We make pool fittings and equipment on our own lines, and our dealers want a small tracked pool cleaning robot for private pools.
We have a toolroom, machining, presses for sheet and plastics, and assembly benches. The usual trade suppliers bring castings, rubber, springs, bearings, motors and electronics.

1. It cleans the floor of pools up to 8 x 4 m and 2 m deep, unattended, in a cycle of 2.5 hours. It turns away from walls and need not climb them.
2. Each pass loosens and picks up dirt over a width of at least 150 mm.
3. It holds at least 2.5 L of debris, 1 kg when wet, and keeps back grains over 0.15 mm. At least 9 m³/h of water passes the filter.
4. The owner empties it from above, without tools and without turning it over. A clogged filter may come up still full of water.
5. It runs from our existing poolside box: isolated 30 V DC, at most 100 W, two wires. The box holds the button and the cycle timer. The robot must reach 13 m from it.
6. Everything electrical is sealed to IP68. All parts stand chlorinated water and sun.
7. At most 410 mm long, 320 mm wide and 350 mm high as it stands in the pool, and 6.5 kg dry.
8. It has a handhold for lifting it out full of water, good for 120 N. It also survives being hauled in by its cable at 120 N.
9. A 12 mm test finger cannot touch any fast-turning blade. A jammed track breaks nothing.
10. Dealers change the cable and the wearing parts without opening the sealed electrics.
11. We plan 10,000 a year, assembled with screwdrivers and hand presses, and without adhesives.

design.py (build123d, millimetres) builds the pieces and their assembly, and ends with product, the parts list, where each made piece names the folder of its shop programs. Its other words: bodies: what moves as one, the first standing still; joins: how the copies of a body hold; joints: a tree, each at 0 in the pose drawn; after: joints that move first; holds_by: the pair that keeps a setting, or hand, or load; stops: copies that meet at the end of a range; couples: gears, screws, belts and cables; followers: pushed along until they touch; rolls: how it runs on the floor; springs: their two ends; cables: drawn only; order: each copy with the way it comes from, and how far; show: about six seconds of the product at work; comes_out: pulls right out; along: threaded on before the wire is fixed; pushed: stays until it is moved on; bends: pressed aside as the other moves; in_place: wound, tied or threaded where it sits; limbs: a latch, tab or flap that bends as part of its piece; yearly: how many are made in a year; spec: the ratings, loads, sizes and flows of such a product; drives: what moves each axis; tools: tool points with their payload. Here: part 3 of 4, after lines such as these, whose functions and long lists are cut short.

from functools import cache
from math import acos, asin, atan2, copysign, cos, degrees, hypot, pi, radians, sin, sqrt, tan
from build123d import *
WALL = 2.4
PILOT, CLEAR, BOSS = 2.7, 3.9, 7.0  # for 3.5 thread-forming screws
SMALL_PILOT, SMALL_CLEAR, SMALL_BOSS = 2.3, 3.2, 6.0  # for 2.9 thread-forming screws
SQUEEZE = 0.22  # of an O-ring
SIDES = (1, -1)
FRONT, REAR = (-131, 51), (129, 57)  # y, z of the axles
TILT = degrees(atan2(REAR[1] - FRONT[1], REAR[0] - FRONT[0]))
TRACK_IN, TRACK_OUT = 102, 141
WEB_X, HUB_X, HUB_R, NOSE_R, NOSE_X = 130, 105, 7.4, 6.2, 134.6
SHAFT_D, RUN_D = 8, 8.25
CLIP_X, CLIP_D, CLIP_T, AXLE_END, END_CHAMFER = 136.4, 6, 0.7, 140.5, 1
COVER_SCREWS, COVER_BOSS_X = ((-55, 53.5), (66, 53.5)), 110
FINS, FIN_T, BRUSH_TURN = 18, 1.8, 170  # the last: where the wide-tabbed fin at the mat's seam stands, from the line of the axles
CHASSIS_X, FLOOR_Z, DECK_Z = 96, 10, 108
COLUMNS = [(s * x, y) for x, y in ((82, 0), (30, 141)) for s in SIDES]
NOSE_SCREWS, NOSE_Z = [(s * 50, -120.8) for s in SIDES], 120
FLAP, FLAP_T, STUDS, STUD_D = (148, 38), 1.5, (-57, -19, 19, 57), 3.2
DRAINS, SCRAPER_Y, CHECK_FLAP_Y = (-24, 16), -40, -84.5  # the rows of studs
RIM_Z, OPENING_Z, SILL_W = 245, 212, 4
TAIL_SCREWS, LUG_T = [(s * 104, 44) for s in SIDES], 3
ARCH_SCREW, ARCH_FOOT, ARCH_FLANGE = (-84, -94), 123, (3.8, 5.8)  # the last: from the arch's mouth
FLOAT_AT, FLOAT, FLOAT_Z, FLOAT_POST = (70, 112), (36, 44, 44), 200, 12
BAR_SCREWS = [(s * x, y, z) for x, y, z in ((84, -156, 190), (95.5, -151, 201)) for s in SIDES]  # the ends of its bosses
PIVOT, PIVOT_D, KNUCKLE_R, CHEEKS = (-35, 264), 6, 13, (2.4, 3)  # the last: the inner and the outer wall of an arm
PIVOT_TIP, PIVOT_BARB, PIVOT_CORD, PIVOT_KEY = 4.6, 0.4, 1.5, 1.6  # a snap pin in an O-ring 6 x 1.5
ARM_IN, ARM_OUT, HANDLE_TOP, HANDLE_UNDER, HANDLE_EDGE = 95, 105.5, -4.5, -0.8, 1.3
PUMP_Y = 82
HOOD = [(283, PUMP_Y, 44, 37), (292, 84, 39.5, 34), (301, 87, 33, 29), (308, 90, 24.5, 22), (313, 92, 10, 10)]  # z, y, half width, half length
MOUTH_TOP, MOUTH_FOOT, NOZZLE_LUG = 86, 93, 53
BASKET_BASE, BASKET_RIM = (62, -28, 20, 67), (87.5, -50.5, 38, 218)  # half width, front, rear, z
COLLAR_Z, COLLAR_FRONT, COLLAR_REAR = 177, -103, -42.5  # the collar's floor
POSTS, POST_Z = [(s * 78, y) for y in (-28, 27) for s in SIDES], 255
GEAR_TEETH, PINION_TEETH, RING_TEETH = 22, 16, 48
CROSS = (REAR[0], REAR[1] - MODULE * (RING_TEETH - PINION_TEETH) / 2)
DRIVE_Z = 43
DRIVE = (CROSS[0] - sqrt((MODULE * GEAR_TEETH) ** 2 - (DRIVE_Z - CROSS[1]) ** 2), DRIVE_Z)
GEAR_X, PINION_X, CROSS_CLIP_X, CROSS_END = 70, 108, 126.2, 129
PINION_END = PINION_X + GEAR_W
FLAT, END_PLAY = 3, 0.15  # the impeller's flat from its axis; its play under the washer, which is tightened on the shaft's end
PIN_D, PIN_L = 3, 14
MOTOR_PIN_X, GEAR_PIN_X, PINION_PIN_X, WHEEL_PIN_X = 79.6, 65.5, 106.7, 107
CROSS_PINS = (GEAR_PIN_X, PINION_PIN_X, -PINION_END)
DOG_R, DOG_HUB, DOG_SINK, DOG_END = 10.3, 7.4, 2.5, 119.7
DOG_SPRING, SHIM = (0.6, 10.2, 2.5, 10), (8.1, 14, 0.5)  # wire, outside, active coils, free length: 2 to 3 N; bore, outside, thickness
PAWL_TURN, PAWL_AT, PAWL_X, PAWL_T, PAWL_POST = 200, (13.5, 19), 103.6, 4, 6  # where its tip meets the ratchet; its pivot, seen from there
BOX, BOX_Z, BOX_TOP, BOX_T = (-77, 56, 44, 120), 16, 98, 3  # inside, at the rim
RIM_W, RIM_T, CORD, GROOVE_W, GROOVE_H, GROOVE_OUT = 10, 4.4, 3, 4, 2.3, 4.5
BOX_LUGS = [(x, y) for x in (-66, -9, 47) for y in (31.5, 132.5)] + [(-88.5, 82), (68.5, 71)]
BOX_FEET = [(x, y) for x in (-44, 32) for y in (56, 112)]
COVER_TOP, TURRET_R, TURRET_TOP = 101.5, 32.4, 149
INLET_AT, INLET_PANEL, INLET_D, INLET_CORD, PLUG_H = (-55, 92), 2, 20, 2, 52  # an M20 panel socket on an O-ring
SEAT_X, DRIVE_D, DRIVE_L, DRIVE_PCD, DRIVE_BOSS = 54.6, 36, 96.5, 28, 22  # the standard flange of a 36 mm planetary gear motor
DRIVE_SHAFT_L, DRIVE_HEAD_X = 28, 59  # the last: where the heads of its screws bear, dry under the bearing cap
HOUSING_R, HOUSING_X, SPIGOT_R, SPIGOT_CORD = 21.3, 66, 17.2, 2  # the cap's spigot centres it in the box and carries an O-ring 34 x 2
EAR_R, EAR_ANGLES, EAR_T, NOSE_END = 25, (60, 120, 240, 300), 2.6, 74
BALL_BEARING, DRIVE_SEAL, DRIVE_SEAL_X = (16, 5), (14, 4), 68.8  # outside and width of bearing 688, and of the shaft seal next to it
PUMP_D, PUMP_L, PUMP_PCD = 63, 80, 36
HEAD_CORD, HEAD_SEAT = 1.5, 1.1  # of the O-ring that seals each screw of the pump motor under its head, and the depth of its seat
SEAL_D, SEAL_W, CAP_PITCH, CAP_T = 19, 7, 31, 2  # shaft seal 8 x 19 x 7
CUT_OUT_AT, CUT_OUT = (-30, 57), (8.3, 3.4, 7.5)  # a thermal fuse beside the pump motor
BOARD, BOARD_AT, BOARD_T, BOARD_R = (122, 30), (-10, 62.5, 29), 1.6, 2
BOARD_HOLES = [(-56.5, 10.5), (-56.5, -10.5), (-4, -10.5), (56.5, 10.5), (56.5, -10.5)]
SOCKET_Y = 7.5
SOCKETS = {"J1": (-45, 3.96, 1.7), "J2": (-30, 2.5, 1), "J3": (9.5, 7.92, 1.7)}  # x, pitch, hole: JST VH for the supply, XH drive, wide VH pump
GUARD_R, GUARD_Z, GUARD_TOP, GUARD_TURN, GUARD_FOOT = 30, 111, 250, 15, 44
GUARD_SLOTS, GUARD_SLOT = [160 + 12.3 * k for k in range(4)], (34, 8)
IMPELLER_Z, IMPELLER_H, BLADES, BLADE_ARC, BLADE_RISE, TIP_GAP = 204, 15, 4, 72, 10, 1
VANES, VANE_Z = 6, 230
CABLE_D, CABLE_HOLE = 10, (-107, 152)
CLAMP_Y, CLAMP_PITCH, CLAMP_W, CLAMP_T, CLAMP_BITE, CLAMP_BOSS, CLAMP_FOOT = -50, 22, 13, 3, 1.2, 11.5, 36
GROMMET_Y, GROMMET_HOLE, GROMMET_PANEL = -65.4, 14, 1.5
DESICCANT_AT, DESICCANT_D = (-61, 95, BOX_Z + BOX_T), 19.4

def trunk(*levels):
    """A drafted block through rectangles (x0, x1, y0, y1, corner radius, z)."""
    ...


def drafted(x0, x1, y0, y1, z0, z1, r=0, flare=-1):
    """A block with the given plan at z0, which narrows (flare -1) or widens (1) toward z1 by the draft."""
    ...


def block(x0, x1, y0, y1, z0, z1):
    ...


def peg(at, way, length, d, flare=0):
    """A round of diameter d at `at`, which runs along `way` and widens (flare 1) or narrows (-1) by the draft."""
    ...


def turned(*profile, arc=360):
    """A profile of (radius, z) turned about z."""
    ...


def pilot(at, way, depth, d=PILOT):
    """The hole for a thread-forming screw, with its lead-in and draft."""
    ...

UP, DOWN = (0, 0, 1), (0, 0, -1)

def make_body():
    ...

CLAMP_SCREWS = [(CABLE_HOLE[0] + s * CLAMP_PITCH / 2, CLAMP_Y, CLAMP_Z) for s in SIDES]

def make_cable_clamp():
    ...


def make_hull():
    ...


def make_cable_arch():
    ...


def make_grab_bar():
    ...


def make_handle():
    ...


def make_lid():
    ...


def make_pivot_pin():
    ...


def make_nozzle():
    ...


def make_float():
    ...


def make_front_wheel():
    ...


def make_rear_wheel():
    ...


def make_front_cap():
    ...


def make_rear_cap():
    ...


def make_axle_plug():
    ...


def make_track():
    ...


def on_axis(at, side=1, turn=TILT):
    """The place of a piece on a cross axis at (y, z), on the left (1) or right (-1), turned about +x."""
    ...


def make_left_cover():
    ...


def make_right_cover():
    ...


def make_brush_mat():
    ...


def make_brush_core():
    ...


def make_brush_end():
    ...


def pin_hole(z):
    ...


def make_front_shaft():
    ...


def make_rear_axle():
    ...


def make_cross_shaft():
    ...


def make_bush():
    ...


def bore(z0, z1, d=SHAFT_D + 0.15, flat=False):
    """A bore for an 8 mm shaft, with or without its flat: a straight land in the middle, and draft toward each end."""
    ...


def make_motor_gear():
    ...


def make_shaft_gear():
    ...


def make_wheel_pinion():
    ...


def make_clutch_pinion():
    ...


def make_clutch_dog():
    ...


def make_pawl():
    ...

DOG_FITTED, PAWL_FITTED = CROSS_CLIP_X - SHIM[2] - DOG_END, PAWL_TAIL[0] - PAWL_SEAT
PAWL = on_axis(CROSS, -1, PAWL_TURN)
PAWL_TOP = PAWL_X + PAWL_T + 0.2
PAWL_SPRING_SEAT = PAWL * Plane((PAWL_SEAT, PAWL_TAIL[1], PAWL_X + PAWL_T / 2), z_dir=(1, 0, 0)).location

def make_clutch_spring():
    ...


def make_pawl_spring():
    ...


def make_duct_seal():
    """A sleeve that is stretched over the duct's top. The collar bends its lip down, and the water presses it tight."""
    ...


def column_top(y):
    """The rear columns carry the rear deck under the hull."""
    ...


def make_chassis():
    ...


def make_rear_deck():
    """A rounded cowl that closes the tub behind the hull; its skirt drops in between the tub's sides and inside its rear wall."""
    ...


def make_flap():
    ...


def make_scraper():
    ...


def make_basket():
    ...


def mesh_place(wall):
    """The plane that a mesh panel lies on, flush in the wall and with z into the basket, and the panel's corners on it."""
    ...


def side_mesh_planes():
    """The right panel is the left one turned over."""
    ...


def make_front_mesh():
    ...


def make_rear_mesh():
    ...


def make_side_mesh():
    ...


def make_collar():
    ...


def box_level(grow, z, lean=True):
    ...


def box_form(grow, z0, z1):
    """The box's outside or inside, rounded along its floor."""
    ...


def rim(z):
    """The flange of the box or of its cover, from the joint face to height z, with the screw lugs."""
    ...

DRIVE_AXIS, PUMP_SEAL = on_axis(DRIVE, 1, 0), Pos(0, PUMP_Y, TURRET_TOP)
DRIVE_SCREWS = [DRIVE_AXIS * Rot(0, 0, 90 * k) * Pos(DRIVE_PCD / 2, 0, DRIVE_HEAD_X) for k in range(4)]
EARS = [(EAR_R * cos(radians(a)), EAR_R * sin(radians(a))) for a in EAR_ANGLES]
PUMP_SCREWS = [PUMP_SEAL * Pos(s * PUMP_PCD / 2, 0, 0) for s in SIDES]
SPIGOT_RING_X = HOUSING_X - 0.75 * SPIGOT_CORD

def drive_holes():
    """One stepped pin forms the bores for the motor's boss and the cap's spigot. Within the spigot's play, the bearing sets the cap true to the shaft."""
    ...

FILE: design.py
def make_motor_box():
    floor = BOX_Z + BOX_T
    with BuildPart() as box:
        add(box_form(BOX_T, BOX_Z, BOX_TOP - 1))
        add(rim(BOX_TOP - RIM_T))
        add([peg((*at, BOX_TOP - RIM_T), DOWN, 8, BOSS, -1) for at in BOX_LUGS])
        reach = HOUSING_X - SEAT_X
        add(DRIVE_AXIS * peg((0, 0, HOUSING_X), DOWN, reach, 2 * HOUSING_R, 1))
        add([DRIVE_AXIS * peg((*at, HOUSING_X), DOWN, reach, SMALL_BOSS + 0.2, 1) for at in EARS])
        add([DRIVE_AXIS * drafted(HOUSING_R - 1, EAR_R, -1.5, 1.5, HOUSING_X, SEAT_X, flare=1).rotate(Axis.Z, a) for a in EAR_ANGLES])
        add(box_form(0, floor, BOX_TOP), mode=Mode.SUBTRACT)
        add(trunk(box_level(GROOVE_OUT + GROOVE_W / 2, BOX_TOP - GROOVE_H, False), box_level(GROOVE_OUT + GROOVE_W / 2, BOX_TOP, False))
            - trunk(box_level(GROOVE_OUT - GROOVE_W / 2, BOX_TOP - GROOVE_H, False), box_level(GROOVE_OUT - GROOVE_W / 2, BOX_TOP, False)),
            mode=Mode.SUBTRACT)
        half = DRIVE_D / 2 + 0.3  # a seat for the motor's whole face, over a drafted cradle
        add(drafted(SEAT_X - 0.5, BOX[1] + 0.5, DRIVE[0] - half - 0.5, DRIVE[0] + half + 0.5, floor - 1, DRIVE_Z))
        add(DRIVE_AXIS * peg((0, 0, SEAT_X), DOWN, 1, 2 * half), mode=Mode.SUBTRACT)
        add(DRIVE_AXIS * peg((0, 0, SEAT_X), UP, BOX[1] - SEAT_X, 2 * half))
        add(drafted(-22, -20, DRIVE[0] - 12, DRIVE[0] + 12, floor - 1, DRIVE_Z - DRIVE_D / 2 - 0.2))  # a rib under its tail
        add([peg((*at, BOX_Z + 1), UP, 9.5, BOSS, -1) for at in BOX_FEET]
            + [peg((*at, BOX_Z), DOWN, BOX_Z - FLOOR_Z - WALL, BOSS + 0.3, -1) for at in BOX_FEET])
        add(peg(DESICCANT_AT, UP, 5, DESICCANT_D + 3, -1) - peg(DESICCANT_AT, UP, 5, DESICCANT_D - 0.9, 1))
        spots = [(BOARD_AT[0] + x, BOARD_AT[1] + y) for x, y in BOARD_HOLES]
        add([peg((*at, BOARD_AT[2]), DOWN, BOARD_AT[2] - floor + 1, SMALL_BOSS - 0.4, 1) for at in spots])
        add([pilot((*at, BOARD_AT[2]), DOWN, 9.5, SMALL_PILOT) for at in spots]
            + [pilot((*at, FLOOR_Z + WALL), UP, 11.6) for at in BOX_FEET], mode=Mode.SUBTRACT)
        add([pilot((*at, BOX_TOP), DOWN, 10.6) for at in BOX_LUGS] + drive_holes(), mode=Mode.SUBTRACT)
    return box.part


GUARD_FEET = [(s * GUARD_FOOT * cos(radians(45 + GUARD_TURN)), PUMP_Y + s * GUARD_FOOT * sin(radians(45 + GUARD_TURN))) for s in SIDES]


def pump_holes():
    """The pocket for the pump's shaft seal, the holes for its cap, and those for the motor's screws with the seats of their O-rings."""
    r, seat = SEAL_D / 2 - 0.03, 2 + 1.27 * HEAD_CORD
    holes = [turned((0, -6), (6.1, -6), (6.1, 0), (r, 0), (r, SEAL_W - 0.6), (r + 0.33, SEAL_W), (0, SEAL_W))]
    holes += [pilot((0, s * CAP_PITCH / 2, SEAL_W), DOWN, 8.2, SMALL_PILOT) for s in SIDES]
    sealed = turned((0, 0), (seat, 0), (seat, -HEAD_SEAT), (2.1, -HEAD_SEAT), (2.1, -BOX_T - 1), (0, -BOX_T - 1))
    return [PUMP_SEAL * hole for hole in holes] + [place * sealed for place in PUMP_SCREWS]


def make_box_cover():
    with BuildPart() as cover:
        add(rim(COVER_TOP))
        lip = trunk(box_level(-0.6, BOX_TOP - 3, False), box_level(-0.3, BOX_TOP, False)) - trunk(box_level(-1.9, BOX_TOP - 3, False),
            box_level(-2.1, BOX_TOP, False))
        add([lip, peg((0, PUMP_Y, TURRET_TOP), DOWN, TURRET_TOP - BOX_TOP, 2 * (TURRET_R + BOX_T), 1)])
        housing = [peg((0, 0, -1), UP, SEAL_W + 1, SEAL_D + 4.4, -1), drafted(-1.2, 1.2, -CAP_PITCH / 2, CAP_PITCH / 2, -1, SEAL_W - 1)]
        housing += [peg((0, s * CAP_PITCH / 2, -1), UP, SEAL_W + 1, SMALL_BOSS + 0.2, -1) for s in SIDES]
        add([PUMP_SEAL * solid for solid in housing] + [peg((*at, GUARD_Z), DOWN, GUARD_Z - BOX_TOP - 1, BOSS, 1) for at in GUARD_FEET])
        add([drafted(x0, x1, y - 1, y + 1, COVER_TOP - 1, COVER_TOP + 4)
            for x0, x1, y in ((-80, -28, 61), (-80, -18, 113), (28, 61, 61), (28, 61, 103), (34, 61, PUMP_Y))])
        a, b = CUT_OUT[0] / 2, CUT_OUT[1] / 2 - 0.05  # a pocket grips the thermal fuse
        add(Pos(*CUT_OUT_AT) * (drafted(-a - 1.6, a + 1.6, -b - 1.4, b + 1.4, BOX_TOP, BOX_TOP - 3)
            - block(-a - 0.2, a + 0.2, -b, b, BOX_TOP, BOX_TOP - 3)))
        add([peg((0, PUMP_Y, TURRET_TOP - BOX_T), DOWN, 55, 2 * TURRET_R, 1), peg((*INLET_AT, BOX_TOP), UP, 4, INLET_D + 0.2)], mode=Mode.SUBTRACT)
        add(peg((*INLET_AT, BOX_TOP), UP, COVER_TOP - INLET_PANEL - BOX_TOP, 32), mode=Mode.SUBTRACT)  # room for the inlet's nut
        add(pump_holes(), mode=Mode.SUBTRACT)
        add([peg((*at, BOX_TOP), UP, 4, CLEAR) for at in BOX_LUGS] + [pilot((*at, GUARD_Z), DOWN, 11.2) for at in GUARD_FEET], mode=Mode.SUBTRACT)
    return cover.part


def make_seal_cap():
    with BuildPart() as cap:
        with BuildSketch(Plane.XY.offset(SEAL_W)):
            Circle(SEAL_D / 2 + 0.6)
            SlotCenterToCenter(CAP_PITCH, 8, rotation=90)
            Circle(SHAFT_D / 2 + 1, mode=Mode.SUBTRACT)
            with GridLocations(1, CAP_PITCH, 1, 2):
                Circle(SMALL_CLEAR / 2, mode=Mode.SUBTRACT)
        extrude(amount=CAP_T)
    return cap.part


BALL_X = DRIVE_SEAL_X - BALL_BEARING[1]
BALL_SEAT, SEAT_MOUTH = BALL_BEARING[0] - 0.02, BALL_X - 1  # bored to N7


def make_bearing_cap():
    """Its ball bearing stands 8 from the middle of the motor gear's teeth and takes their 100 to 130 N; the seal outside keeps it dry."""
    ball, seal, mouth, spigot = BALL_SEAT / 2, DRIVE_SEAL[0] / 2 - 0.05, SEAT_MOUTH, DRIVE_HEAD_X + 2
    with BuildPart() as cap:
        with BuildSketch(Plane.XY.offset(HOUSING_X)):
            Circle(HOUSING_R)
            with Locations(*EARS):
                Circle(4.6)
                Circle(SMALL_CLEAR / 2, mode=Mode.SUBTRACT)
        extrude(amount=EAR_T)
        add(turned((SPIGOT_R - 1.8, spigot), (SPIGOT_R - 0.5, spigot), (SPIGOT_R, spigot + 0.5), (SPIGOT_R, HOUSING_X), (SPIGOT_R - 1.9, HOUSING_X)))
        add(turned((0, mouth), (10.3, mouth), (10.4, HOUSING_X), (10.4, HOUSING_X + EAR_T), (10, NOSE_END), (0, NOSE_END)))
        add(turned((0, mouth), (ball + 0.5, mouth), (ball, mouth + 0.8), (ball, DRIVE_SEAL_X), (seal + 0.2, DRIVE_SEAL_X), (seal, DRIVE_SEAL_X + 0.4),
            (seal - 0.05, DRIVE_SEAL_X + DRIVE_SEAL[1]), (5.5, DRIVE_SEAL_X + DRIVE_SEAL[1]), (5.5, NOSE_END), (0, NOSE_END)), mode=Mode.SUBTRACT)
    return cap.part


def guard_form(inset):
    """A skirt that centres on the motor's turret, the slotted tube, and a collar that enters the nozzle."""
    skirt, r = TURRET_R + BOX_T + 2.4 - inset, GUARD_R - inset
    shoulder = TURRET_TOP + 3 - inset
    return turned((0, GUARD_Z), (skirt + 0.5, GUARD_Z), (skirt, shoulder), (r + 0.6, shoulder),
        (r - (0.3 if inset else 0), VANE_Z), (r, GUARD_TOP), (0, GUARD_TOP))


def guard_slots():
    """The slots that look along +x."""
    with BuildPart() as slots:
        with BuildSketch(Plane.YZ.offset(12)):
            with Locations(*[(0, z) for z in GUARD_SLOTS]):
                SlotOverall(*GUARD_SLOT)
        extrude(amount=GUARD_R)
    return slots.part


def make_pump_guard():
    with BuildPart() as guard:
        add(guard_form(0))
        with BuildSketch(Plane.XY.offset(GUARD_TOP)):
            Ellipse(HOOD[0][2] - WALL - 0.3, HOOD[0][3] - WALL - 0.3, rotation=-GUARD_TURN)
        extrude(amount=-WALL)
        with BuildSketch(Plane.XY.offset(GUARD_Z)):
            SlotCenterToCenter(2 * GUARD_FOOT, 9, rotation=45)
            with PolarLocations(GUARD_FOOT, 2, 45):
                Circle(CLEAR / 2, mode=Mode.SUBTRACT)
        extrude(amount=WALL)
        add(guard_form(2.2), mode=Mode.SUBTRACT)
        add([guard_slots().rotate(Axis.Z, 90 * k) for k in range(4)], mode=Mode.SUBTRACT)
        with BuildPart():  # vanes that straighten the jet and keep fingers out
            add([drafted(5.5, GUARD_R - 1.2, -0.9, 0.9, VANE_Z, VANE_Z + 12).rotate(Axis.Z, 360 * k / VANES) for k in range(VANES)])
            add([turned((r - 1, VANE_Z), (r + 1, VANE_Z), (r + 0.8, VANE_Z + 12), (r - 0.8, VANE_Z + 12)) for r in (6, 17)])
    return guard.part


def blade(inner, outer, below, above, over=0):
    """A stretch of screw surface between two radii, thickened down and up; it lifts the water when it turns about +z."""
    wires = []
    for k in range(5):
        a = -over + (BLADE_ARC + 2 * over) * k / 4
        z = IMPELLER_Z + (IMPELLER_H + BLADE_RISE) / 2 - BLADE_RISE * a / BLADE_ARC
        wires.append(Wire.make_polygon([(inner, 0, z - below), (outer, 0, z - below),
            (outer, 0, z + above), (inner, 0, z + above)]).rotate(Axis.Z, a))
    return Solid.make_loft(wires)


def make_impeller():
    top = IMPELLER_Z + IMPELLER_H
    with BuildPart() as impeller:
        add(turned((0, IMPELLER_Z), (7, IMPELLER_Z), (7.1, IMPELLER_Z + IMPELLER_H / 2), (7, top), (0, top)))
        add([blade(6, GUARD_R - 2.2 - TIP_GAP, 1.2, 1.2).rotate(Axis.Z, 360 * k / BLADES) for k in range(BLADES)])
        add(bore(IMPELLER_Z, top, flat=True), mode=Mode.SUBTRACT)
    return impeller.part


def make_board():
    with BuildPart() as board:
        with BuildSketch():
            RectangleRounded(*BOARD, BOARD_R)
            with Locations(*BOARD_HOLES):
                Circle(SMALL_CLEAR / 2, mode=Mode.SUBTRACT)
            for x, pitch, hole in SOCKETS.values():
                with Locations(*[(x + s * pitch / 2, SOCKET_Y) for s in SIDES]):
                    Circle(hole / 2, mode=Mode.SUBTRACT)
        extrude(amount=BOARD_T)
    return board.part


# ---------------------------------------------------------------- bought parts


def pan_screw(d, length, head, high, point):
    with BuildPart() as screw:
        add(turned((0, -length), ((0.1 if point > 1 else 0.39) * d, -length), (d / 2, point - length), (d / 2, 0), (head / 2, 0),
            (head / 2, 0.55 * high), (0.42 * head, 0.85 * high), (0.3 * head, high), (0, high)))
        with BuildSketch(Plane.XY.offset(high)):  # cross recess
            Rectangle(0.55 * head, 0.13 * head)
            Rectangle(0.13 * head, 0.55 * head)
        extrude(amount=-0.55 * high, mode=Mode.SUBTRACT)
    return screw.part


def button_screw(d, length, flange, high, key):
    """ISO 7380; a flange wider than 1.9 d makes it ISO 7380-2."""
    with BuildPart() as screw:
        add(turned((0, -length), (0.39 * d, -length), (d / 2, 0.12 * d - length), (d / 2, 0), (flange / 2, 0), (flange / 2, 0.2 * d),
            (0.88 * d, 0.22 * d), (0.72 * d, 0.8 * high), (0.45 * d, high), (0, high)))
        with BuildSketch(Plane.XY.offset(high)):
            RegularPolygon(key / 2, 6, major_radius=False)
        extrude(amount=-0.62 * high, mode=Mode.SUBTRACT)
    return screw.part


def tapping(d, length):
    return pan_screw(d, length, round(1.89 * d, 1), 0.83 * d, 0.8 * d)


def ring(bore, outside, thick):
    with BuildPart() as part:
        add(turned((bore / 2, 0), (outside / 2, 0), (outside / 2, thick), (bore / 2, thick)))
    return part.part

def make_e_clip():
    with BuildPart() as clip:
        with BuildSketch():
            Circle(6)
            Circle(CLIP_D / 2, mode=Mode.SUBTRACT)
            Polygon((0, -2.5), (2, -2.5), (7, -3.5), (7, 3.5), (2, 2.5), (0, 2.5), align=None, mode=Mode.SUBTRACT)
        extrude(amount=CLIP_T)
    return clip.part


def make_spring_pin():
    with BuildPart() as pin:
        end = PIN_L / 2
        add(turned((0.9, -end), (1.3, -end), (PIN_D / 2, 0.5 - end), (PIN_D / 2, end - 0.5), (1.3, end), (0.9, end)))
        add(block(0, 2, -0.15, 0.15, -end, end), mode=Mode.SUBTRACT)
    return pin.part


def motor_shaft(face, end):
    """An 8 mm stainless shaft."""
    return turned((0, face - 7), (SHAFT_D / 2, face - 7), (SHAFT_D / 2, end - 0.6), (SHAFT_D / 2 - 0.6, end), (0, end))


def motor_can(face, d, length, seams, boss, holes, terminals):
    """A brushed motor's outside: a can with its seams, a centring boss (d, height), tapped holes (count, circle, thread, depth) and two terminals."""
    r, end, (count, circle, thread, depth) = d / 2, face - length, holes
    with BuildPart() as can:
        add(turned((0, end - 2), (5.7, end - 2), (5.7, end), (r - 1, end), (r, end + 1), (r, face - 0.5), (r - 0.5, face), (0, face)))
        add(peg((0, 0, face), UP, boss[1], boss[0]))
        add([turned((r - 0.4, z), (r, z), (r, z + 0.6), (r - 0.4, z + 0.6)) for z in (face - k for k in seams)], mode=Mode.SUBTRACT)
        add([peg((circle / 2, 0, face), DOWN, depth, thread).rotate(Axis.Z, 360 * k / count) for k in range(count)], mode=Mode.SUBTRACT)
        add(peg((0, 0, face - 7), UP, 12, SHAFT_D + 0.2), mode=Mode.SUBTRACT)
        add([block(s * terminals[0] - 0.25, s * terminals[0] + 0.25, terminals[1] - 1.6, terminals[1] + 1.6, end - 6, end + 1) for s in SIDES])
    return can.part


DRIVE_TERMINAL, PUMP_TERMINAL = (11.8, 0), (8, -17)


DRIVE_END, PUMP_FACE, PUMP_END = SEAT_X + DRIVE_SHAFT_L, TURRET_TOP - BOX_T, IMPELLER_Z + IMPELLER_H + END_PLAY


def make_drive_motor():
    return motor_can(SEAT_X, DRIVE_D, DRIVE_L, (8.5, 38), (DRIVE_BOSS, 2.5), (4, DRIVE_PCD, 3, 7), DRIVE_TERMINAL)


def make_drive_shaft():
    with BuildPart() as part:
        add(motor_shaft(SEAT_X, DRIVE_END))
        add(pin_hole(MOTOR_PIN_X), mode=Mode.SUBTRACT)
    return part.part


def make_pump_motor():
    return motor_can(PUMP_FACE, PUMP_D, PUMP_L, (9, 68), (12, 2), (2, PUMP_PCD, 4, 8), PUMP_TERMINAL)


def make_pump_shaft():
    with BuildPart() as part:  # a flat, and an M4 hole in its end
        add(motor_shaft(PUMP_FACE, PUMP_END))
        add([block(FLAT, 5, -5, 5, IMPELLER_Z, PUMP_END), peg((0, 0, PUMP_END), DOWN, 11, 4)], mode=Mode.SUBTRACT)
    return part.part


def make_shaft_seal():
    r, out = SHAFT_D / 2, SEAL_D / 2
    with BuildPart() as seal:  # twin lip; the sprung one faces the water
        add(turned((out - 0.4, 0), (out, 0.7), (out, SEAL_W), (out - 1.5, SEAL_W), (out - 1.5, 2), (r + 2.1, 2), (r + 2.4, 6.4),
            (r + 1.4, 6.6), (r, 5), (r + 1.2, 2), (r, 0.8), (r, 0.3), (r + 1.5, 0)))
    return seal.part


def make_drive_seal():
    r, out, wide = SHAFT_D / 2, DRIVE_SEAL[0] / 2, DRIVE_SEAL[1]
    with BuildPart() as seal:  # twin lip; the sprung one faces the water
        add(turned((out, 0), (out, wide - 0.5), (out - 0.3, wide), (out - 0.9, wide), (out - 0.9, 1.2), (r + 1.3, 1.2), (r + 1.4, 3.5),
            (r + 0.8, 3.7), (r, 2.9), (r + 0.6, 1.2), (r, 0.6), (r, 0.3), (r + 1.6, 0.3), (r + 1.8, 0)))
    return seal.part


def make_inner_ring():
    return ring(SHAFT_D, 10.6, BALL_BEARING[1])


def make_outer_ring():
    r, wide = BALL_BEARING[0] / 2, BALL_BEARING[1]
    with BuildPart() as outer:  # with its two seals
        add(turned((5.4, 0.3), (r - 1.1, 0.3), (r - 1.1, 0), (r, 0), (r, wide), (r - 1.1, wide), (r - 1.1, wide - 0.3), (5.4, wide - 0.3)))
    return outer.part


def make_box_seal():
    x0, x1, y0, y1, r, _ = box_level(GROOVE_OUT, BOX_TOP, False)
    with BuildPart() as seal:
        with BuildSketch(Plane.XY.offset(BOX_TOP - GROOVE_H / 2), mode=Mode.PRIVATE) as path:
            with Locations(((x0 + x1) / 2, (y0 + y1) / 2)):
                RectangleRounded(x1 - x0, y1 - y0, r)
        with BuildSketch(Plane((0, y0, BOX_TOP - GROOVE_H / 2), z_dir=(1, 0, 0))):
            Circle(CORD / 2)
        sweep(path=path.sketch.wire())
    return seal.part


INLET_SEAT, INLET_FLANGE, INLET_TOP = (1 - SQUEEZE) * INLET_CORD, 4, 15


def make_inlet():
    r, groove = INLET_D / 2, INLET_D / 2 + 1.3 * INLET_CORD
    with BuildPart() as inlet:  # potted, with a keyed bore for the plug and two solder cups
        add(turned((0, -9), (r - 0.7, -9), (r, -8.3), (r, INLET_SEAT), (groove, INLET_SEAT), (groove, 0), (r + 4, 0), (r + 4, INLET_FLANGE),
            (r, INLET_FLANGE), (r, INLET_TOP), (7.5, INLET_TOP), (7.5, 5), (0, 5)))
        add([block(6.5, 8, -1, 1, 5, INLET_TOP), *[peg((3 * s, 0, -9), DOWN, 4, 2.4) for s in SIDES]])
    return inlet.part


def make_inlet_nut():
    with BuildPart() as nut:
        with BuildSketch():
            RegularPolygon(13, 6, major_radius=False)
            Circle(INLET_D / 2, mode=Mode.SUBTRACT)
        extrude(amount=-6)
    return nut.part


def make_tether_plug():
    r, nut = INLET_D / 2, INLET_FLANGE + 2
    with BuildPart() as plug:  # with its coupling nut, its O-ring and its cable gland as one
        add(turned((0, nut), (6.3, nut), (6.3, INLET_TOP), (r, INLET_TOP), (r, nut), (r + 3.5, nut), (r + 3.5, 21), (r + 0.5, 22), (r + 0.5, 38),
            (r + 1, 38), (r + 1, PLUG_H - 4), (7.5, PLUG_H), (CABLE_D / 2, PLUG_H), (CABLE_D / 2, 28), (0, 28)))
        add([peg((r + 4.3, 0, nut), UP, 16, 3).rotate(Axis.Z, 30 * k) for k in range(12)], mode=Mode.SUBTRACT)
    return plug.part


def make_thermal_fuse():
    with BuildPart() as fuse:
        Box(*CUT_OUT, align=(Align.CENTER, Align.CENTER, Align.MAX))
        add([peg((2.5 * s, 0, -CUT_OUT[2]), DOWN, 4, 0.8) for s in SIDES])
    return fuse.part


def o_ring(bore_d, cord):
    with BuildPart() as part:
        Torus((bore_d + cord) / 2, cord / 2)
    return part.part


def make_grommet():
    with BuildPart() as grommet:
        r, panel = GROMMET_HOLE / 2, -GROMMET_PANEL
        add(turned((CABLE_D / 2, 2), (r + 2, 2), (r + 2, 0), (r, 0), (r, panel), (r + 2, panel), (r + 2, panel - 2), (CABLE_D / 2, panel - 2)))
        fillet([e for e in grommet.edges().filter_by(GeomType.CIRCLE) if e.radius > r + 1], 0.8)
    return grommet.part


def posts(name, side, z0, z1):
    """The two square posts of a board's socket."""
    return [block(s * SOCKETS[name][1] / 2 - side / 2, s * SOCKETS[name][1] / 2 + side / 2, -side / 2, side / 2, z0, z1) for s in SIDES]


def vh_socket(name):
    half = SOCKETS[name][1] / 2 + 1.95
    with BuildPart() as socket:  # JST VH; the wall that the plug latches on looks to the open side of the box
        add([block(-half, half, -3.7, 4.8, 0, 3.2), block(1.2 - half, half - 1.2, -3.7, -2.1, 3.2, 9.4), *posts(name, 1.14, -3.7, 10.9)])
    return socket.part


def vh_plug(name):
    pitch = SOCKETS[name][1]
    with BuildPart() as plug:
        add([block(-pitch / 2 - 1.95, pitch / 2 + 1.95, -2, 4.8, 3.2, 16.5), block(-2, 2, -5, -2, 10, 11.5), block(-2, 2, -5, -3.8, 6, 16)])
        add(posts(name, 1.14, 3.2, 11.2) + [peg((s * pitch / 2, 0, 16.5), DOWN, 4, 2.4) for s in SIDES], mode=Mode.SUBTRACT)
    return plug.part


def make_socket():
    return vh_socket("J1")


def make_plug():
    return vh_plug("J1")


def make_pump_socket():
    return vh_socket("J3")


def make_pump_plug():
    return vh_plug("J3")


def make_drive_socket():
    with BuildPart() as socket:  # JST XH
        add(block(-3.7, 3.7, -3.4, 2.35, 0, 7) - block(-2.95, 2.95, -2.65, 1.6, 2, 7))
        add(posts("J2", 0.64, -3.4, 6.4))
    return socket.part


def make_drive_plug():
    with BuildPart() as plug:
        add(block(-2.85, 2.85, -2.55, 1.5, 2, 9.8))
        add(posts("J2", 0.64, 2, 6.6) + [peg((s * SOCKETS["J2"][1] / 2, 0, 9.8), DOWN, 2.8, 2) for s in SIDES], mode=Mode.SUBTRACT)
    return plug.part


def make_desiccant():
    with BuildPart() as sachet:
        Cylinder(DESICCANT_D / 2, 24, align=(Align.CENTER, Align.CENTER, Align.MIN))
        chamfer(sachet.edges().filter_by(GeomType.CIRCLE), 0.6)
    return sachet.part


# ---------------------------------------------------------------- assembly

CROSS_TURN = TILT * RING_TEETH / PINION_TEETH  # the gears are drawn in mesh
MESH_LINE = degrees(atan2(DRIVE[1] - CROSS[1], DRIVE[0] - CROSS[0]))
DRIVE_TURN = 2 * MESH_LINE + 180 - CROSS_TURN - 180 / GEAR_TEETH


def facing(at, way):
    """The place of a screw whose head looks along `way`."""
    return Plane(at, z_dir=way).location


if __name__ == "__main__":
    front = [on_axis(FRONT, s) for s in SIDES]
    rear = [on_axis(REAR, s) for s in SIDES]
    cross = [on_axis(CROSS, s, CROSS_TURN) for s in SIDES]
    drive, pump, brush = on_axis(DRIVE, 1, DRIVE_TURN), Pos(0, PUMP_Y, 0), on_axis(FRONT, 1, TILT + BRUSH_TURN)
    board, inlet, pump_end = Pos(BOARD_AT), Pos(*INLET_AT, COVER_TOP), pump * Pos(0, 0, PUMP_END)
    sockets = {name: board * Pos(x, SOCKET_Y, BOARD_T) for name, (x, _, _) in SOCKETS.items()}
    pins = [brush * Pos(0, 0, WHEEL_PIN_X), *[cross[0] * Pos(0, 0, z) for z in CROSS_PINS], drive * Pos(0, 0, MOTOR_PIN_X)]
    track, front_wheel, rear_wheel, front_cap, rear_cap = make_track(), make_front_wheel(), make_rear_wheel(), make_front_cap(), make_rear_cap()
    bush, brush_end, flap, foam, pivot_pin, panel = make_bush(), make_brush_end(), make_flap(), make_float(), make_pivot_pin(), make_side_mesh()
    axle_plug, e_clip, friction_ring, spring_pin = make_axle_plug(), make_e_clip(), o_ring(PIVOT_D, PIVOT_CORD), make_spring_pin()
    screw, long_screw, small_screw = tapping(3.5, 13), tapping(3.5, 16), tapping(2.9, 9.5)
    drive_screw, pump_screw, hub_screw = button_screw(3, 10, 5.7, 1.65, 2), button_screw(4, 10, 9.4, 2.2, 2.5), pan_screw(4, 10, 8, 3.1, 0.48)
    axle_washer, m4_seal = ring(8.2, 12, 1.6), o_ring(4, HEAD_CORD)
    assembly = Compound(children=[
        Location() * make_chassis(),  # Chassis-1
        Location() * make_rear_deck(),  # Rear deck-1
        Location() * make_hull(),  # Hull-1
        Location() * make_body(),  # Body-1
        Location() * make_grab_bar(),  # Grab bar-1
        Location() * make_cable_arch(),  # Cable arch-1
        facing((CABLE_HOLE[0], GROMMET_Y, CABLE_HOLE[1]), (0, -1, 0)) * make_grommet(),  # Grommet-1
        Pos(CABLE_HOLE[0], CLAMP_Y, CABLE_HOLE[1]) * make_cable_clamp(),  # Cable clamp-1
        Location() * make_nozzle(),  # Nozzle-1
        *[Pos(s * FLOAT_AT[0], FLOAT_AT[1], FLOAT_Z) * foam for s in SIDES],  # Float
        Location() * make_lid(),  # Lid-1
        Location() * make_handle(),  # Handle-1
        *[on_axis(PIVOT, s, 90) * pivot_pin for s in SIDES],  # Pivot pin
        *[on_axis(PIVOT, s) * Pos(0, 0, ARM_OUT - 1.1) * friction_ring for s in SIDES],  # Friction ring
        Location() * make_collar(),  # Basket collar-1
        Location() * make_basket(),  # Basket frame-1
        mesh_place("front")[0].location * make_front_mesh(),  # Front mesh-1
        mesh_place("rear")[0].location * make_rear_mesh(),  # Rear mesh-1
        *[plane.location * panel for plane in side_mesh_planes()],  # Side mesh
        *[Pos(0, y, FLOOR_Z) * flap for y in DRAINS],  # Flap
        Pos(0, CHECK_FLAP_Y, COLLAR_Z + WALL) * Rot(0, 180, 0) * flap,  # Flap-3
        Location() * make_duct_seal(),  # Duct seal-1
        Pos(0, SCRAPER_Y, FLOOR_Z) * make_scraper(),  # Scraper-1
        *[Pos(x, 0, 0) * front[0] * track for x in (0, -TRACK_IN - TRACK_OUT)],  # Track
        *[place * front_wheel for place in front],  # Front wheel
        *[place * rear_wheel for place in rear],  # Rear wheel
        *[place * front_cap for place in front],  # Front cap
        *[place * rear_cap for place in rear],  # Rear cap
        Location() * make_left_cover(),  # Left side cover-1
        Location() * make_right_cover(),  # Right side cover-1
        brush * make_brush_mat(),  # Brush mat-1
        brush * make_brush_core(),  # Brush core-1
        *[place * brush_end for place in (brush, brush * Rot(180, 0, 0))],  # Brush end
        brush * make_front_shaft(),  # Front shaft-1
        rear[0] * make_rear_axle(),  # Rear axle-1
        cross[0] * make_cross_shaft(),  # Cross shaft-1
        *[on_axis(at, s, 0) * bush for at in (FRONT, CROSS) for s in SIDES],  # Bush
        drive * make_motor_gear(),  # Motor gear-1
        cross[0] * make_shaft_gear(),  # Shaft gear-1
        cross[0] * make_wheel_pinion(),  # Wheel pinion-1
        cross[1] * make_clutch_pinion(),  # Clutch pinion-1
        cross[1] * make_clutch_dog(),  # Clutch dog-1
        cross[1] * Pos(0, 0, DOG_END) * make_clutch_spring(),  # Clutch spring-1
        cross[1] * Pos(0, 0, DOG_END + DOG_FITTED) * ring(*SHIM),  # Spring shim-1
        PAWL * make_pawl(),  # Pawl-1
        PAWL_SPRING_SEAT * make_pawl_spring(),  # Pawl spring-1
        PAWL * Pos(*PAWL_AT, PAWL_TOP) * ring(3.2, 9, 0.8),  # Pawl washer-1
        PAWL * Pos(*PAWL_AT, PAWL_TOP + 0.8) * small_screw,  # Pawl screw-1
        *[place * Rot(90, 0, 0) * spring_pin for place in pins],  # Spring pin
        *[place * Pos(0, 0, NOSE_X + 0.15) * axle_washer for place in front + rear],  # Axle washer
        *[place * Pos(0, 0, CLIP_X + 0.05) * e_clip for place in front + rear],  # E-clip
        *[place * axle_plug for place in front + rear],  # Axle plug
        *[place * Pos(0, 0, CROSS_CLIP_X) * e_clip for place in cross],  # E-clip
        Location() * make_motor_box(),  # Motor box-1
        Location() * make_box_cover(),  # Box cover-1
        Location() * make_box_seal(),  # Box seal-1
        DRIVE_AXIS * make_drive_motor(),  # Drive motor-1
        drive * make_drive_shaft(),  # Drive shaft-1
        pump * make_pump_motor(),  # Pump motor-1
        pump * make_pump_shaft(),  # Pump shaft-1
        PUMP_SEAL * make_shaft_seal(),  # Shaft seal-1
        DRIVE_AXIS * Pos(0, 0, DRIVE_SEAL_X) * make_drive_seal(),  # Drive seal-1
        DRIVE_AXIS * Pos(0, 0, BALL_X) * make_outer_ring(),  # Bearing outer ring-1
        drive * Pos(0, 0, BALL_X) * make_inner_ring(),  # Bearing inner ring-1
        DRIVE_AXIS * make_bearing_cap(),  # Bearing cap-1
        DRIVE_AXIS * Pos(0, 0, SPIGOT_RING_X) * o_ring(2 * SPIGOT_R - 0.4, SPIGOT_CORD),  # Cap seal-1
        PUMP_SEAL * make_seal_cap(),  # Seal cap-1
        pump * make_impeller(),  # Impeller-1
        pump * Rot(0, 0, GUARD_TURN) * make_pump_guard(),  # Pump guard-1
        board * make_board(),  # Board-1
        sockets["J1"] * make_socket(),  # Socket-1
        sockets["J1"] * make_plug(),  # Plug-1
        sockets["J2"] * make_drive_socket(),  # Drive socket-1
        sockets["J2"] * make_drive_plug(),  # Drive plug-1
        sockets["J3"] * make_pump_socket(),  # Pump socket-1
        sockets["J3"] * make_pump_plug(),  # Pump plug-1
        Pos(DESICCANT_AT) * make_desiccant(),  # Desiccant-1
        Pos(*CUT_OUT_AT, BOX_TOP) * make_thermal_fuse(),  # Thermal fuse-1
        inlet * make_inlet(),  # Inlet-1
        inlet * Pos(0, 0, INLET_SEAT / 2) * o_ring(INLET_D, INLET_CORD),  # Inlet seal-1
        inlet * Pos(0, 0, -INLET_PANEL) * make_inlet_nut(),  # Inlet nut-1
        inlet * make_tether_plug(),  # Tether plug-1
        *[place * drive_screw for place in DRIVE_SCREWS],  # Drive motor screw
        *[place * Pos(0, 0, -HEAD_SEAT / 2) * m4_seal for place in PUMP_SCREWS],  # Screw seal M4
        *[place * pump_screw for place in PUMP_SCREWS],  # Pump motor screw
        pump_end * ring(4.3, 9, 0.8),  # Hub washer-1
        pump_end * Pos(0, 0, 0.8) * hub_screw,  # Hub screw-1
        *[PUMP_SEAL * Pos(0, s * CAP_PITCH / 2, SEAL_W + CAP_T) * small_screw for s in SIDES],  # Seal cap screw
        *[DRIVE_AXIS * Pos(*at, HOUSING_X + EAR_T) * small_screw for at in EARS],  # Bearing cap screw
        *[board * Pos(*at, BOARD_T) * small_screw for at in BOARD_HOLES],  # Board screw
        *[Pos(*at, COVER_TOP) * screw for at in BOX_LUGS],  # Cover screw
        *[Pos(*at, GUARD_Z + WALL) * screw for at in GUARD_FEET],  # Guard screw
        *[facing((*at, FLOOR_Z), DOWN) * screw for at in BOX_FEET],  # Motor unit screw
        *[facing((x, y, column_top(y) - WALL), DOWN) * long_screw for x, y in COLUMNS],  # Hull screw
        *[Pos(*at, z) * screw for row, z in ((NOSE_SCREWS, NOSE_Z + WALL), (TAIL_SCREWS, RIM_Z + LUG_T)) for at in row],  # Body screw
        *[facing((x, y + WALL, z), (0, 1, 0)) * screw for x, y, z in BAR_SCREWS],  # Bar screw
        *[facing((s * NOZZLE_LUG, PUMP_Y, RIM_Z - WALL), DOWN) * screw for s in SIDES],  # Nozzle screw
        Pos(*ARCH_SCREW, ARCH_FOOT + WALL) * screw,  # Arch screw-1
        *[Pos(at) * Pos(0, 0, CLAMP_T) * screw for at in CLAMP_SCREWS],  # Clamp screw
        *[facing((*at, POST_Z - WALL), DOWN) * screw for at in POSTS],  # Collar screw
        *[facing((s * (COVER_BOSS_X + WALL), *at), (s, 0, 0)) * screw for s in SIDES for at in COVER_SCREWS],  # Side cover screw
    ])


def copies(name, *numbers):
    return [f"{name}-{k}" for k in numbers]


def made(name, material, finish, **more):
    return {name: {"folder": name.lower().replace(" ", "_"), "material": material, "finish": finish, **more}}


def stainless(size):
    return {"bought": size, "material": "stainless steel 316", "finish": "stainless steel"}


def locked(kind, d, length, pitch, grams):
    """A machine screw that the motors cannot shake loose."""
    thread = {"male": True, "d": d, "pitch": pitch, "from": [0, 0, 0], "to": [0, 0, -length]}
    return {**stainless(f"{kind} M{d} x {length}, A4, with locking patch DIN 267-28"), "grams": grams, "threads": [thread]}


def rubber(size):
    return {"bought": size, "material": "rubber EPDM", "finish": "black rubber"}


def tapped(d, pitch, top, depth, circle=0, count=1):
    places = [(circle / 2 * cos(2 * pi * k / count), circle / 2 * sin(2 * pi * k / count)) for k in range(count)]
    return [{"male": False, "d": d, "pitch": pitch, "from": [*at, top], "to": [*at, top - depth]} for at in places]


def put(way, travel, *names):
    """A step of the order; the names are copies, lists of copies or @groups."""
    return {"put": [n for name in names for n in ([name] if isinstance(name, str) else name)], "from": list(way), "travel": travel}


def across(turn):
    """The way of a cross pin in a shaft that stands turned so far."""
    return (0, -sin(radians(turn)), cos(radians(turn)))


def hinge(name, at, axis=(1, 0, 0), on="frame", **more):
    return {"name": name, "type": "hinge", "on": on, "moves": name, "at": list(at), "axis": list(axis), **more}


def cable(d, finish, *points):
    return {"d": d, "finish": finish, "through": [["frame", list(at), list(way)] for at, way in points]}


def pole(socket, side, height=13):
    """Where a lead leaves its plug."""
    x, pitch, _ = SOCKETS[socket]
    return ((BOARD_AT[0] + x + side * pitch / 2, BOARD_AT[1] + SOCKET_Y, BOARD_AT[2] + BOARD_T + height), UP)


def point(place, *at):
    return [round(v, 2) for v in (place * Pos(*at)).position]


def spring(name, place, length, first, second):
    return {"copy": name, "from": [first, point(place, 0, 0, 0)], "to": [second, point(place, 0, 0, length)]}


WHITE, BLUE, BLACK, GREY, NATURAL = "#f2f2f0 plastic", "#2f9bea plastic", "#17181a plastic", "#9a9b9d plastic", "#efe9d8 plastic"
LEFT, RIGHT, AHEAD, BEHIND = (1, 0, 0), (-1, 0, 0), (0, -1, 0), (0, 1, 0)
GEAR_MOTOR = "planetary gear motor 36 mm, 24 V, 110 rpm, 1.5 N m, ordered with a 28 mm stainless shaft, cross-drilled 3"
PUMP_MOTOR = "brushed DC motor 63 mm, 24 V, 55 W, 2800 rpm, two ball bearings, thermal protector 120 C, ordered with a 73 mm stainless shaft, tapped M4"
TETHER = "15 m floating cable 2 x 1 mm2 with an in-line swivel (IP68, 2 poles, 5 A, 250 N pull) 1.2 m from the plug"
FLANGED = "flanged button head screw ISO 7380-2"
MESHES, SOCKET_KINDS = ["Front mesh-1", "Rear mesh-1", *copies("Side mesh", 1, 2)], ("Socket-1", "Drive socket-1", "Pump socket-1")
PLUG_KINDS = ("Plug-1", "Drive plug-1", "Pump plug-1")
WHEEL_RATIO = PINION_TEETH / RING_TEETH
LEADS = ((-1, "red plastic"), (1, "black plastic"))
BEND, TETHER_Z, ARCH_REAR, PLUG_TOP = 3.2 * CABLE_D, CABLE_HOLE[1], GROMMET_Y - 2, COVER_TOP + PLUG_H
INLET_CUPS = {s: ((INLET_AT[0] + 3 * s, INLET_AT[1], COVER_TOP - 12), UP) for s in SIDES}
FUSE_LEGS = {s: ((CUT_OUT_AT[0] + 2.5 * s, CUT_OUT_AT[1], BOX_TOP - CUT_OUT[2] - 3), UP) for s in SIDES}

product = {
    "name": "Waterair tracked pool cleaning robot",
    "yearly": 10000,
    "pieces": {
        **made("Chassis", "PP-GF30", BLACK), **made("Rear deck", "PP-GF30", BLACK), **made("Hull", "ASA", BLUE), **made("Body", "ASA", WHITE),
        **made("Grab bar", "ASA", BLUE), **made("Cable arch", "ASA", BLUE), **made("Nozzle", "ASA", BLUE), **made("Float", "foam", "white foam"),
        **made("Lid", "ASA", BLUE), **made("Handle", "ASA", WHITE), **made("Pivot pin", "acetal (POM)", WHITE),
        **made("Basket collar", "PP", BLACK), **made("Basket frame", "PP", BLACK),
        **made("Front mesh", "fabric", "white fabric"), **made("Rear mesh", "fabric", "white fabric"), **made("Side mesh", "fabric", "white fabric"),
        **made("Flap", "rubber EPDM", "black rubber"), **made("Duct seal", "rubber EPDM", "black rubber"),
        **made("Scraper", "TPE", "black rubber"), **made("Track", "TPU", BLACK),
        **made("Front wheel", "acetal (POM)", BLACK), **made("Rear wheel", "acetal (POM)", BLACK),
        **made("Front cap", "ASA", "#2b2c2f plastic"), **made("Rear cap", "ASA", "#2b2c2f plastic"),
        **made("Axle plug", "TPE", BLACK), **made("Left side cover", "ASA", GREY), **made("Right side cover", "ASA", GREY),
        **made("Brush mat", "TPE", "#a9aaad plastic"), **made("Brush core", "PP", BLACK), **made("Brush end", "acetal (POM)", BLACK),
        **made("Front shaft", "stainless steel 316", "stainless steel"), **made("Rear axle", "stainless steel 316", "stainless steel"),
        **made("Cross shaft", "stainless steel 316", "stainless steel"),
        **made("Bush", "acetal (POM)", NATURAL), **made("Motor gear", "PA6-GF30", NATURAL), **made("Shaft gear", "acetal (POM)", WHITE),
        **made("Wheel pinion", "PA6-GF30", NATURAL), **made("Clutch pinion", "PA6-GF30", NATURAL), **made("Clutch dog", "PA6-GF30", NATURAL),
        **made("Pawl", "acetal (POM)", WHITE), **made("Clutch spring", "stainless steel 316", "stainless steel"),
        **made("Pawl spring", "stainless steel 316", "stainless steel"),
        **made("Motor box", "PP-GF30", "#4a4d52 plastic"), **made("Box cover", "PP-GF30", "#4a4d52 plastic"),
        **made("Seal cap", "PP-GF30", "#4a4d52 plastic"), **made("Bearing cap", "PP-GF30", "#4a4d52 plastic"),
        **made("Impeller", "PP-GF30", BLACK), **made("Cable clamp", "PP-GF30", BLACK),
        **made("Pump guard", "PP", GREY), **made("Board", "FR4", "green"),
        "Drive motor": {"bought": GEAR_MOTOR, "material": "steel and zinc", "finish": "zinc steel",
            "grams": 397, "threads": tapped(3, 0.5, SEAT_X, 7, DRIVE_PCD, 4)},
        "Drive shaft": {"bought": GEAR_MOTOR, "material": "stainless steel 316", "finish": "stainless steel", "grams": 14},
        "Pump motor": {"bought": PUMP_MOTOR, "material": "steel", "finish": "zinc steel",
            "grams": 970, "threads": tapped(4, 0.7, PUMP_FACE, 8, PUMP_PCD, 2)},
        "Pump shaft": {"bought": PUMP_MOTOR, "material": "stainless steel 316", "finish": "stainless steel",
            "grams": 29, "threads": tapped(4, 0.7, PUMP_END, 11)},
        "Shaft seal": {"bought": "rotary shaft seal 8 x 19 x 7, twin lip, NBR, stainless spring",
            "material": "rubber NBR", "finish": "black rubber", "grams": 4},
        "Drive seal": {"bought": "rotary shaft seal 8 x 14 x 4, twin lip, NBR, stainless spring",
            "material": "rubber NBR", "finish": "black rubber", "grams": 1},
        "Bearing inner ring": {"bought": "BEARING 688"}, "Bearing outer ring": {"bought": "BEARING 688"},
        # A soft ring, so that the plastic cover bows little between its screws
        "Box seal": {"bought": "O-ring 135 x 3, NBR 50 Shore A", "material": "rubber NBR", "finish": "black rubber", "grams": 4},
        "Screw seal M4": rubber(f"ORING 4x{HEAD_CORD}"), "Cap seal": rubber(f"ORING 34x{SPIGOT_CORD}"),
        "Inlet seal": rubber(f"ORING {INLET_D}x{INLET_CORD}"),
        "Spring pin": {"bought": "slotted spring pin ISO 8752 3 x 14, stainless",
            "material": "stainless spring steel 301", "finish": "stainless steel", "grams": 0.5},
        "Inlet": {"bought": "IP68 circular panel socket M20 x 1.5, 2 poles, 10 A, keyed", "material": "PA6", "finish": BLACK, "grams": 11,
            "threads": [{"male": True, "d": INLET_D, "pitch": 1.5, "from": [0, 0, a], "to": [0, 0, b]} for a, b in ((0, -9), (INLET_FLANGE, INLET_TOP))]},
        "Inlet nut": {"bought": "locknut M20 x 1.5, nylon", "material": "PA6", "finish": BLACK, "grams": 2, "threads": tapped(INLET_D, 1.5, 0, 6)},
        "Tether plug": {"bought": f"IP68 circular cable plug, 2 poles, 10 A, keyed, coupling nut M20 x 1.5, cable 7 to 12 mm, on {TETHER}",
            "material": "PA6", "finish": BLACK, "grams": 19, "threads": tapped(INLET_D, 1.5, INLET_TOP, INLET_TOP - INLET_FLANGE - 2)},
        "Thermal fuse": {"bought": "thermal fuse 102 C, 5 A, radial, sleeved leads", "material": "bakelite", "finish": BLACK, "grams": 0.5},
        "Grommet": {**rubber("rubber grommet for a 14 mm hole, 14 x 10, 1.5 mm panel"), "grams": 1.1},
        "Friction ring": rubber(f"ORING {PIVOT_D}x{PIVOT_CORD}"),
        **{name: {"bought": f"JST {kind}, keyed", "material": "PA6", "finish": finish, "grams": grams} for name, kind, finish, grams in (
            ("Socket", "B2P-VH header, 2 poles, 10 A", NATURAL, 0.6), ("Plug", "VHR-2N housing with crimp contacts, 10 A", WHITE, 0.7),
            ("Drive socket", "B2B-XH-A header, 2 poles, 3 A", NATURAL, 0.2), ("Drive plug", "XHP-2 housing with crimp contacts, 3 A", WHITE, 0.2),
            ("Pump socket", "B2P3-VH header, 2 poles in 3 places, 10 A", NATURAL, 0.7),
            ("Pump plug", "VHR-3N housing with crimp contacts, 10 A", WHITE, 1))},
        "Desiccant": {"bought": "silica gel sachet 5 g, rolled to 19.4 x 24", "material": "felt", "finish": "white fabric", "grams": 5},
        "Axle washer": {"bought": "nylon thrust washer 8.2 x 12 x 1.6, black", "material": "PA6", "finish": BLACK, "grams": 0.1},
        "E-clip": stainless("DIN6799 6"), "Hub washer": stainless("ISO7089 M4"),
        "Spring shim": {**stainless("shim ring DIN 988 8 x 14 x 0.5, A4"), "grams": 0.4},
        "Pawl washer": {**stainless("large washer ISO 7093 M3, 9 x 0.8, A4"), "grams": 0.35},
        "Drive motor screw": locked("button head screw ISO 7380", 3, 10, 0.5, 0.7), "Pump motor screw": locked(FLANGED, 4, 10, 0.7, 1.7),
        "Hub screw": locked("pan head screw ISO 7045", 4, 10, 0.7, 1.9),
        **{name: stainless("TAPPING 2.9x9.5") for name in ("Seal cap screw", "Bearing cap screw", "Board screw", "Pawl screw")},
        "Hull screw": stainless("TAPPING 3.5x16"),
        **{name: stainless("TAPPING 3.5x13") for name in ("Cover screw", "Guard screw", "Motor unit screw", "Body screw", "Bar screw",
            "Nozzle screw", "Arch screw", "Clamp screw", "Collar screw", "Side cover screw")},
    },
    "bodies": {
        "frame": ["Chassis-1"],
        "drive": ["Drive shaft-1", "Motor gear-1", "Spring pin-5", "Bearing inner ring-1"],
        "cross shaft": ["Cross shaft-1", "Shaft gear-1", *copies("Spring pin", 2, 3, 4), "Wheel pinion-1", "Clutch spring-1", "Spring shim-1",
            *copies("E-clip", 5, 6)],
        "dog": ["Clutch dog-1"],
        "clutch": ["Clutch pinion-1"],
        "pawl": ["Pawl-1"],
        "left rear wheel": ["Rear wheel-1", "Rear cap-1"],
        "right rear wheel": ["Rear wheel-2", "Rear cap-2"],
        "brush and left front wheel": ["Front wheel-1", "Front cap-1", "Front shaft-1", "Spring pin-1", "Brush mat-1", "Brush core-1",
            *copies("Brush end", 1, 2), *copies("Axle washer", 1, 2), *copies("E-clip", 1, 2), *copies("Axle plug", 1, 2)],
        "right front wheel": ["Front wheel-2", "Front cap-2"],
        "pump": ["Pump shaft-1", "Impeller-1", "Hub washer-1", "Hub screw-1"],
        "basket": ["Lid-1", "Basket collar-1", "Basket frame-1", *MESHES, "Flap-3", *copies("Pivot pin", 1, 2),
            *copies("Collar screw", 1, 2, 3, 4)],
        "handle": ["Handle-1", *copies("Friction ring", 1, 2)],
    },
    "joins": [
        *[[bush, "Chassis-1", "press"] for bush in copies("Bush", 1, 2, 3, 4)],
        *[[f"{end} cap-{k}", f"{end} wheel-{k}", "snap"] for end in ("Front", "Rear") for k in (1, 2)],
        *[[f"Axle plug-{k}", "Front shaft-1" if k < 3 else "Rear axle-1", "press"] for k in (1, 2, 3, 4)],
        *[[pin, "Lid-1", "snap"] for pin in copies("Pivot pin", 1, 2)],
        *[[foam, "Body-1", "press"] for foam in copies("Float", 1, 2)],
        *[["Basket frame-1", panel, "overmould"] for panel in MESHES],
        *[[soft, "Chassis-1", "snap"] for soft in ("Flap-1", "Flap-2", "Scraper-1")],
        *[[socket, "Board-1", "solder"] for socket in SOCKET_KINDS],
        *[[plug, socket, "press"] for plug, socket in zip(PLUG_KINDS, SOCKET_KINDS)],  # sprung contacts and a latch hold a plug
        ["Flap-3", "Basket collar-1", "snap"], ["Basket frame-1", "Basket collar-1", "snap"],
        *[[f"Spring pin-{k}", shaft, "press"]  # drawn at their fitted size
            for k, shaft in enumerate(("Front shaft-1", *["Cross shaft-1"] * len(CROSS_PINS), "Drive shaft-1"), 1)],
        ["Shaft seal-1", "Box cover-1", "press"], ["Drive seal-1", "Bearing cap-1", "press"],
        ["Bearing outer ring-1", "Bearing cap-1", "press"], ["Bearing inner ring-1", "Drive shaft-1", "press"],
        ["Desiccant-1", "Motor box-1", "press"], ["Thermal fuse-1", "Box cover-1", "press"], ["Brush mat-1", "Brush core-1", "snap"],
        ["Duct seal-1", "Chassis-1", "press"], ["Grommet-1", "Cable arch-1", "snap"],
    ],
    "joints": [
        hinge("drive", (GEAR_X, *DRIVE)),
        hinge("cross shaft", (0, *CROSS)),
        {"name": "dog", "type": "slide", "on": "cross shaft", "moves": "dog", "at": [-PINION_END, *CROSS], "axis": list(RIGHT), "range": [-0.1, 2]},
        hinge("clutch", (-PINION_X, *CROSS)),
        hinge("pawl", point(PAWL, *PAWL_AT, PAWL_X + PAWL_T / 2), range=[-6, 1]),
        hinge("left rear wheel", (WEB_X, *REAR)),
        hinge("right rear wheel", (-WEB_X, *REAR)),
        hinge("brush and left front wheel", (0, *FRONT)),
        hinge("right front wheel", (-WEB_X, *FRONT)),
        hinge("pump", (0, PUMP_Y, IMPELLER_Z), UP),
        {"name": "basket", "type": "slide", "on": "frame", "moves": "basket", "at": [0, *PIVOT], "axis": list(UP),
            "range": [0, 240], "comes_out": True, "after": {"handle": 90}, "holds_by": "hand"},
        hinge("handle", (0, *PIVOT), on="basket", range=[0, 90], holds_by=["Friction ring-1", "Pivot pin-1"]),
    ],
    "limbs": [{"name": "check flap", "of": "Flap-3", "box": [[-FLAP[0] / 2 - 1, 3.5, -FLAP_T - 1], [FLAP[0] / 2 + 1, FLAP[1], 1]],
        "at": [0, CHECK_FLAP_Y + 3.5, COLLAR_Z + WALL + FLAP_T / 2], "axis": list(LEFT), "range": [0, 50]}],
    "bends": [["Duct seal-1", "Basket collar-1"]],
    "stops": [{"joint": "handle", "at": 90, "between": ["Handle-1", "Lid-1"]}],
    "couples": [
        {"follows": "cross shaft", "drive": "drive", "ratio": -1, "between": ["Shaft gear-1", "Motor gear-1"]},
        {"follows": "left rear wheel", "drive": "cross shaft", "ratio": WHEEL_RATIO, "between": ["Rear wheel-1", "Wheel pinion-1"]},
        {"follows": "right rear wheel", "drive": "clutch", "ratio": WHEEL_RATIO, "between": ["Rear wheel-2", "Clutch pinion-1"]},
        {"follows": "brush and left front wheel", "drive": "left rear wheel", "between": ["Front wheel-1", "Rear wheel-1"], "belt": "Track-1"},
        {"follows": "right front wheel", "drive": "right rear wheel", "between": ["Front wheel-2", "Rear wheel-2"], "belt": "Track-2"},
    ],
    "followers": [
        {"joint": "clutch", "between": ["Clutch pinion-1", "Clutch dog-1"], "pushed": True},
        {"joint": "dog", "between": ["Clutch dog-1", "Clutch pinion-1"], "toward": -1},
        {"joint": "pawl", "between": ["Pawl-1", "Clutch pinion-1"], "toward": 1},
    ],

    "springs": [
        spring("Clutch spring-1", on_axis(CROSS, -1) * Pos(0, 0, DOG_END), DOG_FITTED, "dog", "cross shaft"),
        spring("Pawl spring-1", PAWL_SPRING_SEAT, PAWL_FITTED, "frame", "pawl"),
    ],
    "rolls": {"along": list(AHEAD), "wheels": [["brush and left front wheel", "Brush mat-1"]], "driven_by": "brush and left front wheel"},
    "drives": [
        {"joint": "drive", "by": ["Drive motor-1", "Drive shaft-1"], "rated": 1.5, "peak": 2, "speed": 660},  # the peak is the board's current limit
        {"joint": "pump", "by": ["Pump motor-1", "Pump shaft-1"], "rated": 0.18, "peak": 0.3, "speed": 16800},
    ],
    "tools": [{"on": "Basket frame-1", "at": [0, 0, BASKET_BASE[3] + 40], "payload_kg": 1}],
